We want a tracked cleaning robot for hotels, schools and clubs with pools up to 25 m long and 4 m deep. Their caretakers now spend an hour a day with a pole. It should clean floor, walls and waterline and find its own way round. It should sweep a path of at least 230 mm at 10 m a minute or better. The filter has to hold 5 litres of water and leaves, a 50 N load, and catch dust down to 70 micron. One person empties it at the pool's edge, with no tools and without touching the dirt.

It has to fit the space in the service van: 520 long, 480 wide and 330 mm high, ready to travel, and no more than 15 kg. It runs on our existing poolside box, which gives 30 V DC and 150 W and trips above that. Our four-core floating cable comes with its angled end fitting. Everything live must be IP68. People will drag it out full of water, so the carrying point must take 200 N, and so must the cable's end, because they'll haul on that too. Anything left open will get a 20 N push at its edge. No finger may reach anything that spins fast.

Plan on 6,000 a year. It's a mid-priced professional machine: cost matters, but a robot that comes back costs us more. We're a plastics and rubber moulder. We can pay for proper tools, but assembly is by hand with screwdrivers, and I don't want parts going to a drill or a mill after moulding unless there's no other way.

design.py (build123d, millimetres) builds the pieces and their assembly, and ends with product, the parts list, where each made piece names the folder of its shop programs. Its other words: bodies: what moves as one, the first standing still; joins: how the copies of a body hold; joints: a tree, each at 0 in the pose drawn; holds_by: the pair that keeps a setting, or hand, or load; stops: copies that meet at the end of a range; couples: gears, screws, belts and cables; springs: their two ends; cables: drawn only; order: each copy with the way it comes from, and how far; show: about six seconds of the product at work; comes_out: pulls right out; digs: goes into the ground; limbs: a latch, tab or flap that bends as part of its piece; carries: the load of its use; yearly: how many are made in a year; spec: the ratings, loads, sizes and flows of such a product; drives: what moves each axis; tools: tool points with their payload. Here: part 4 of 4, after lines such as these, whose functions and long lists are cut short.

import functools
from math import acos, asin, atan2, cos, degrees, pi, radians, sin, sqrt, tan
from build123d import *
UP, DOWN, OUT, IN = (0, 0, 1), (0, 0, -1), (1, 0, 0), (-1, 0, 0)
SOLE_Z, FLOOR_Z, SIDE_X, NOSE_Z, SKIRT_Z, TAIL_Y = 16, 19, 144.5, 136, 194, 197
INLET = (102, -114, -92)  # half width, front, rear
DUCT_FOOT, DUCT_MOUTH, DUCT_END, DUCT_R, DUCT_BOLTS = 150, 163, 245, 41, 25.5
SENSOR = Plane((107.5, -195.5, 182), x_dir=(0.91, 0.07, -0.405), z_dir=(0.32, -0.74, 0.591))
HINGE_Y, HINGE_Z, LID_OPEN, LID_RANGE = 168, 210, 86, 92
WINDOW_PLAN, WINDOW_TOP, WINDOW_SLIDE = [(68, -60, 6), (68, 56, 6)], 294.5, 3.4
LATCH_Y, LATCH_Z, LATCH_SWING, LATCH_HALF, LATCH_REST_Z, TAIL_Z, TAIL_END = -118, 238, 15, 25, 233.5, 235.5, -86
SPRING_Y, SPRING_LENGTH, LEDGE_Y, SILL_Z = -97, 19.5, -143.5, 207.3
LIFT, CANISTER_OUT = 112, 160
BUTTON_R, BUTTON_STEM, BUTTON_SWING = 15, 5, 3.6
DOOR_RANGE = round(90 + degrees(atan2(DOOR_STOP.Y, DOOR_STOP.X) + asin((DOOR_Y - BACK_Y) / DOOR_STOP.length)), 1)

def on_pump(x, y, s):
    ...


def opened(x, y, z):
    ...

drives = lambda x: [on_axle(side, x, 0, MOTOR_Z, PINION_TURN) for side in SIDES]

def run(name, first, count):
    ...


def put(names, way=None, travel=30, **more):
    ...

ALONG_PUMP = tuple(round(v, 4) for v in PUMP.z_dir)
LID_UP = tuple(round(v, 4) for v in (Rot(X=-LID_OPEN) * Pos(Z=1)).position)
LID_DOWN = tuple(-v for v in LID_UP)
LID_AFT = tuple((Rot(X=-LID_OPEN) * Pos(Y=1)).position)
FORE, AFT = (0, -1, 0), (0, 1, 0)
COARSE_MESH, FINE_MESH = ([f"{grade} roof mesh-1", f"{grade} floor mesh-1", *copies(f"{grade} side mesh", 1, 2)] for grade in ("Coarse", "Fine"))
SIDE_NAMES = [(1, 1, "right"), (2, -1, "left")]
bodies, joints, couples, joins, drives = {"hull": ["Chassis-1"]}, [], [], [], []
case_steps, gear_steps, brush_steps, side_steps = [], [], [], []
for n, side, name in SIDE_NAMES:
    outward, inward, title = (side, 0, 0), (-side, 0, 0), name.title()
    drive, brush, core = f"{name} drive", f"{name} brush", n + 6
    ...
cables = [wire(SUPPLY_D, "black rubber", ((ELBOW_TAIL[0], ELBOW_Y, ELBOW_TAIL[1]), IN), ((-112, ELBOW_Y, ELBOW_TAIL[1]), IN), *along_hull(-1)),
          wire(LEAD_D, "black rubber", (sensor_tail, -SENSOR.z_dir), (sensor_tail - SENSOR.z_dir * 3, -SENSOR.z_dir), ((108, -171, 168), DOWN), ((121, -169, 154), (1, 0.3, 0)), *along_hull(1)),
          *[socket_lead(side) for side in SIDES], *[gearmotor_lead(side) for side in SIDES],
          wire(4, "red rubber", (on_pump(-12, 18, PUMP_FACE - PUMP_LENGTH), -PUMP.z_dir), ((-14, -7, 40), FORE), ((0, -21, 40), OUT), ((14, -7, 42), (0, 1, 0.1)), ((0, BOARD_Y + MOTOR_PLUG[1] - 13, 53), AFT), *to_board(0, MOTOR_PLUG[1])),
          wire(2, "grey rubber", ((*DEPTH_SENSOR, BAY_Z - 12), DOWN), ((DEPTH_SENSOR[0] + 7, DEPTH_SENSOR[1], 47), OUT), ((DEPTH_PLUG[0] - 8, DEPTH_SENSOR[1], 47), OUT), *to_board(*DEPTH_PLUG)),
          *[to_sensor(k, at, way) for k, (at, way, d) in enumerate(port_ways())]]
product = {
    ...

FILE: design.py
    "stops": [{"joint": "door", "at": 0, "between": ["Channel back-1", "Basket-1"]}, {"joint": "door", "at": DOOR_RANGE, "between": ["Channel back-1", "Overlay-1"]},
              {"joint": "canister", "at": -LIFT, "between": ["Channel-1", "Chassis-1"]}, {"joint": "lid", "at": -LID_OPEN, "between": ["Lid-1", "Body-1"]},
              {"joint": "lid", "at": LID_RANGE - LID_OPEN, "between": ["Right arm-1", "Hinge block-1"]},
              {"joint": "latch", "at": 0, "between": ["Latch-1", "Hood-1"]}, {"joint": "latch", "at": LATCH_SWING, "between": ["Latch-1", "Hood-1"]}],
    "couples": couples,
    "springs": [{"copy": "Latch spring-1", "from": ["lid", opened(0, SPRING_Y, TAIL_Z + SPRING_LENGTH)], "to": ["latch", opened(0, SPRING_Y, TAIL_Z)]}],
    "drives": [*drives, {"joint": "propeller", "by": ["Pump motor-1", "Pump shaft-1"], "rated": 0.28, "peak": 0.36, "speed": 16800}],
    "cables": cables,
    "order": [
        put("Chassis-1"),
        {"group": "motor case", "steps": [
            put("Motor case-1"), put(["Socket-1", "Sensor socket-1", "Depth sensor-1"], UP), put([*run("Socket nut", 1, 2), "Sensor nut-1"], DOWN, 50),
            put(["Pump motor-1", "Pump shaft-1"], path=[[-45.5 * v for v in ALONG_PUMP], [0, 0, -130]]), put("O-ring-1", ALONG_PUMP, 50), put("Pump cap-1", ALONG_PUMP, 50),
            put(run("Pump washer", 1, 4), ALONG_PUMP), put(run("Pump screw", 1, 4), ALONG_PUMP), put("Pump seal-1", ALONG_PUMP, 50), *case_steps]},
        {"group": "motor block", "steps": [
            put("Tray-1"), put("Main board-1", UP), put(run("Board screw", 1, 4), UP), put(["Case seal-1", "Desiccant-1"], UP),
            put("@motor case", UP, 180), put(run("Case screw", 1, 16), DOWN)]},
        put("@motor block", DOWN, 220), put(run("Tray screw", 1, 6), DOWN),
        *brush_steps,
        {"group": "brushes", "steps": [put("Centre plate-1"), put("@right brush", OUT), put("@left brush", IN)]},
        put("@brushes", DOWN, 130), put(run("Plate screw", 1, 2), UP),
        *gear_steps, *side_steps,
        put("Nose float-1", UP, 90), put(run("Tail roller", 1, 2), UP),
        {"group": "sensor block", "steps": [put("Sensor case-1"), put("Sensor board-1", tuple(-SENSOR.z_dir)), put("Potting-1", in_place="poured")]},
        {"group": "handle", "steps": [put("Handle-1"), put("@sensor block", tuple(SENSOR.z_dir)), put(run("Transducer", 1, 6), DOWN), put("Handle lip-1", DOWN), put("Handle back-1", DOWN)]},
        {"group": "lid", "steps": [
            put("Lid-1"), put("Window-1", path=[[round(WINDOW_SLIDE * v, 3) for v in LID_AFT], [70 * v for v in LID_DOWN]]), {"group": "latch", "steps": [put("Latch-1"), put("Latch pin-1", OUT, 80)]}, put("@latch", LID_UP, 70), put("Latch spring-1", LID_UP),
            put("Lid float-1", LID_UP), put("Hood-1", LID_UP, 60), put(run("Window screw", 1, 3) + run("Hood screw", 1, 2), LID_DOWN), {"group": "bypass", "steps": [put("Bypass-1"), put("Air flap-1", LID_UP)]},
            put("@bypass", LID_DOWN, 40), put(run("Bypass screw", 1, 2), LID_DOWN, 60)]},
        *[{"group": f"{name} hinge", "steps": [put(f"{name.title()} arm-1"), put(f"Hinge block-{n}", AFT, 40), put(f"Hinge pin-{n}", (side, 0, 0))]} for n, side, name in SIDE_NAMES],
        {"group": "body", "steps": [
            put("Body-1"), put(run("Canister guide", 1, 2), UP, 50), put(["Right float-1", "Left float-1"], DOWN, 130), put("Grille-1", UP, 150), put(run("Grille screw", 1, 2), UP),
            put("Cable elbow-1", UP, 80), put(run("Elbow screw", 1, 2), UP, 80), put("@handle", UP, 80), put(run("Handle screw", 1, 4), DOWN, 70), put("@right hinge", UP, 60), put("@left hinge", UP, 60), put(run("Block screw", 1, 2), DOWN)]},
        # the body stands tipped up on its nose, where its two leads leave it, while they are plugged in and clipped to the walls
        put(["Plug-1", "Sensor plug-1"], UP), put(run("Supply clamp", 1, 4), OUT), put(run("Lead clamp", 1, 4), IN), put(run("Clamp screw", 1, 4), IN), put(run("Clamp screw", 5, 4), OUT),
        put("@body", UP, 200), put(run("Pillar screw", 1, 2), DOWN, 100), put(run("Nose screw", 1, 3), UP, 80),
        put("Duct-1", ALONG_PUMP, 130), put(run("Duct screw", 1, 2), ALONG_PUMP, 110), put("Propeller-1", ALONG_PUMP, 110), put("Propeller screw-1", ALONG_PUMP, 90), put("Outlet guard-1", ALONG_PUMP),
        put("@lid", LID_UP, 60), put(run("Arm screw", 1, 4), LID_DOWN, 60),
        {"group": "channel", "steps": [put("Channel-1"), put("Button-1", UP), put("Channel back-1", AFT), put(run("Channel screw", 1, 4), AFT), put("Flap-1", AFT)]},
        # the mesh panels are laid on the mould's core, and each frame is moulded over them
        {"group": "basket", "steps": [put(COARSE_MESH), put("Basket-1", AFT, 220)]}, {"group": "overlay", "steps": [put(FINE_MESH), put("Overlay-1", AFT, 220)]},
        {"group": "canister", "steps": [put("@basket"), put("@overlay", AFT, 220), put("@channel", FORE, 40), put("Door pin-1", OUT), put("Door pin-2", IN),
                                        put("Grip-1", path=[[0, -0.35, 2], [0, 0, 30]]), put(run("Grip screw", 1, 2), UP)]},
        put("@canister", UP, 130), put(run("Brush mat", 1, 2), in_place="wound"),
    ],
    "show": [{"move": {"canister": CANISTER_OUT}, "seconds": 0.8}, {"move": {"button": BUTTON_SWING}, "seconds": 0.2}, {"move": {"door": DOOR_RANGE}, "seconds": 0.7}, {"move": {"door": 0}, "seconds": 0.7},
             {"move": {"button": 0}, "seconds": 0.2}, {"move": {"canister": -LIFT}, "seconds": 1.2}, {"move": {"latch": LATCH_SWING}, "seconds": 0.3}, {"move": {"lid": -LID_OPEN}, "seconds": 1.2}, {"move": {"latch": 0}, "seconds": 0.3},
             {"move": {"right drive": -2400, "left drive": -2400, "propeller": 7200}, "seconds": 2.5, "steady": True},
             {"move": {"right drive": -3600, "left drive": -1200, "propeller": 10800}, "seconds": 1.2, "steady": True}],
    "digs": run("Brush mat", 1, 2),
    "tools": [{"on": "Basket-1", "at": [0, 0, 170 + LIFT], "payload_kg": 5}],
    "carries": [{"on": ["Basket-1"], "newtons": 50}],  # 5 L of water and leaves
    "spec": {"grams": 13000, "size": [432, None, None], "volts": 30, "watts": 150, "ip": 68, "loads": [{"on": "Handle-1", "newtons": 200, "way": FORE, "at": [0, -205, 168]},  # lifted out of the pool full of water
                                                                                                         {"on": "Cable elbow-1", "newtons": 200, "way": UP, "at": [-70, -175, 175]}],  # hauled up by its cable
             "flows": [{"of": "water", "bar": 0.05, "in": [0, sum(INLET[1:]) / 2, FLOOR_Z], "out": [round(v, 1) for v in on_pump(0, 0, DUCT_END - 5)], "bore": 20}]},
}
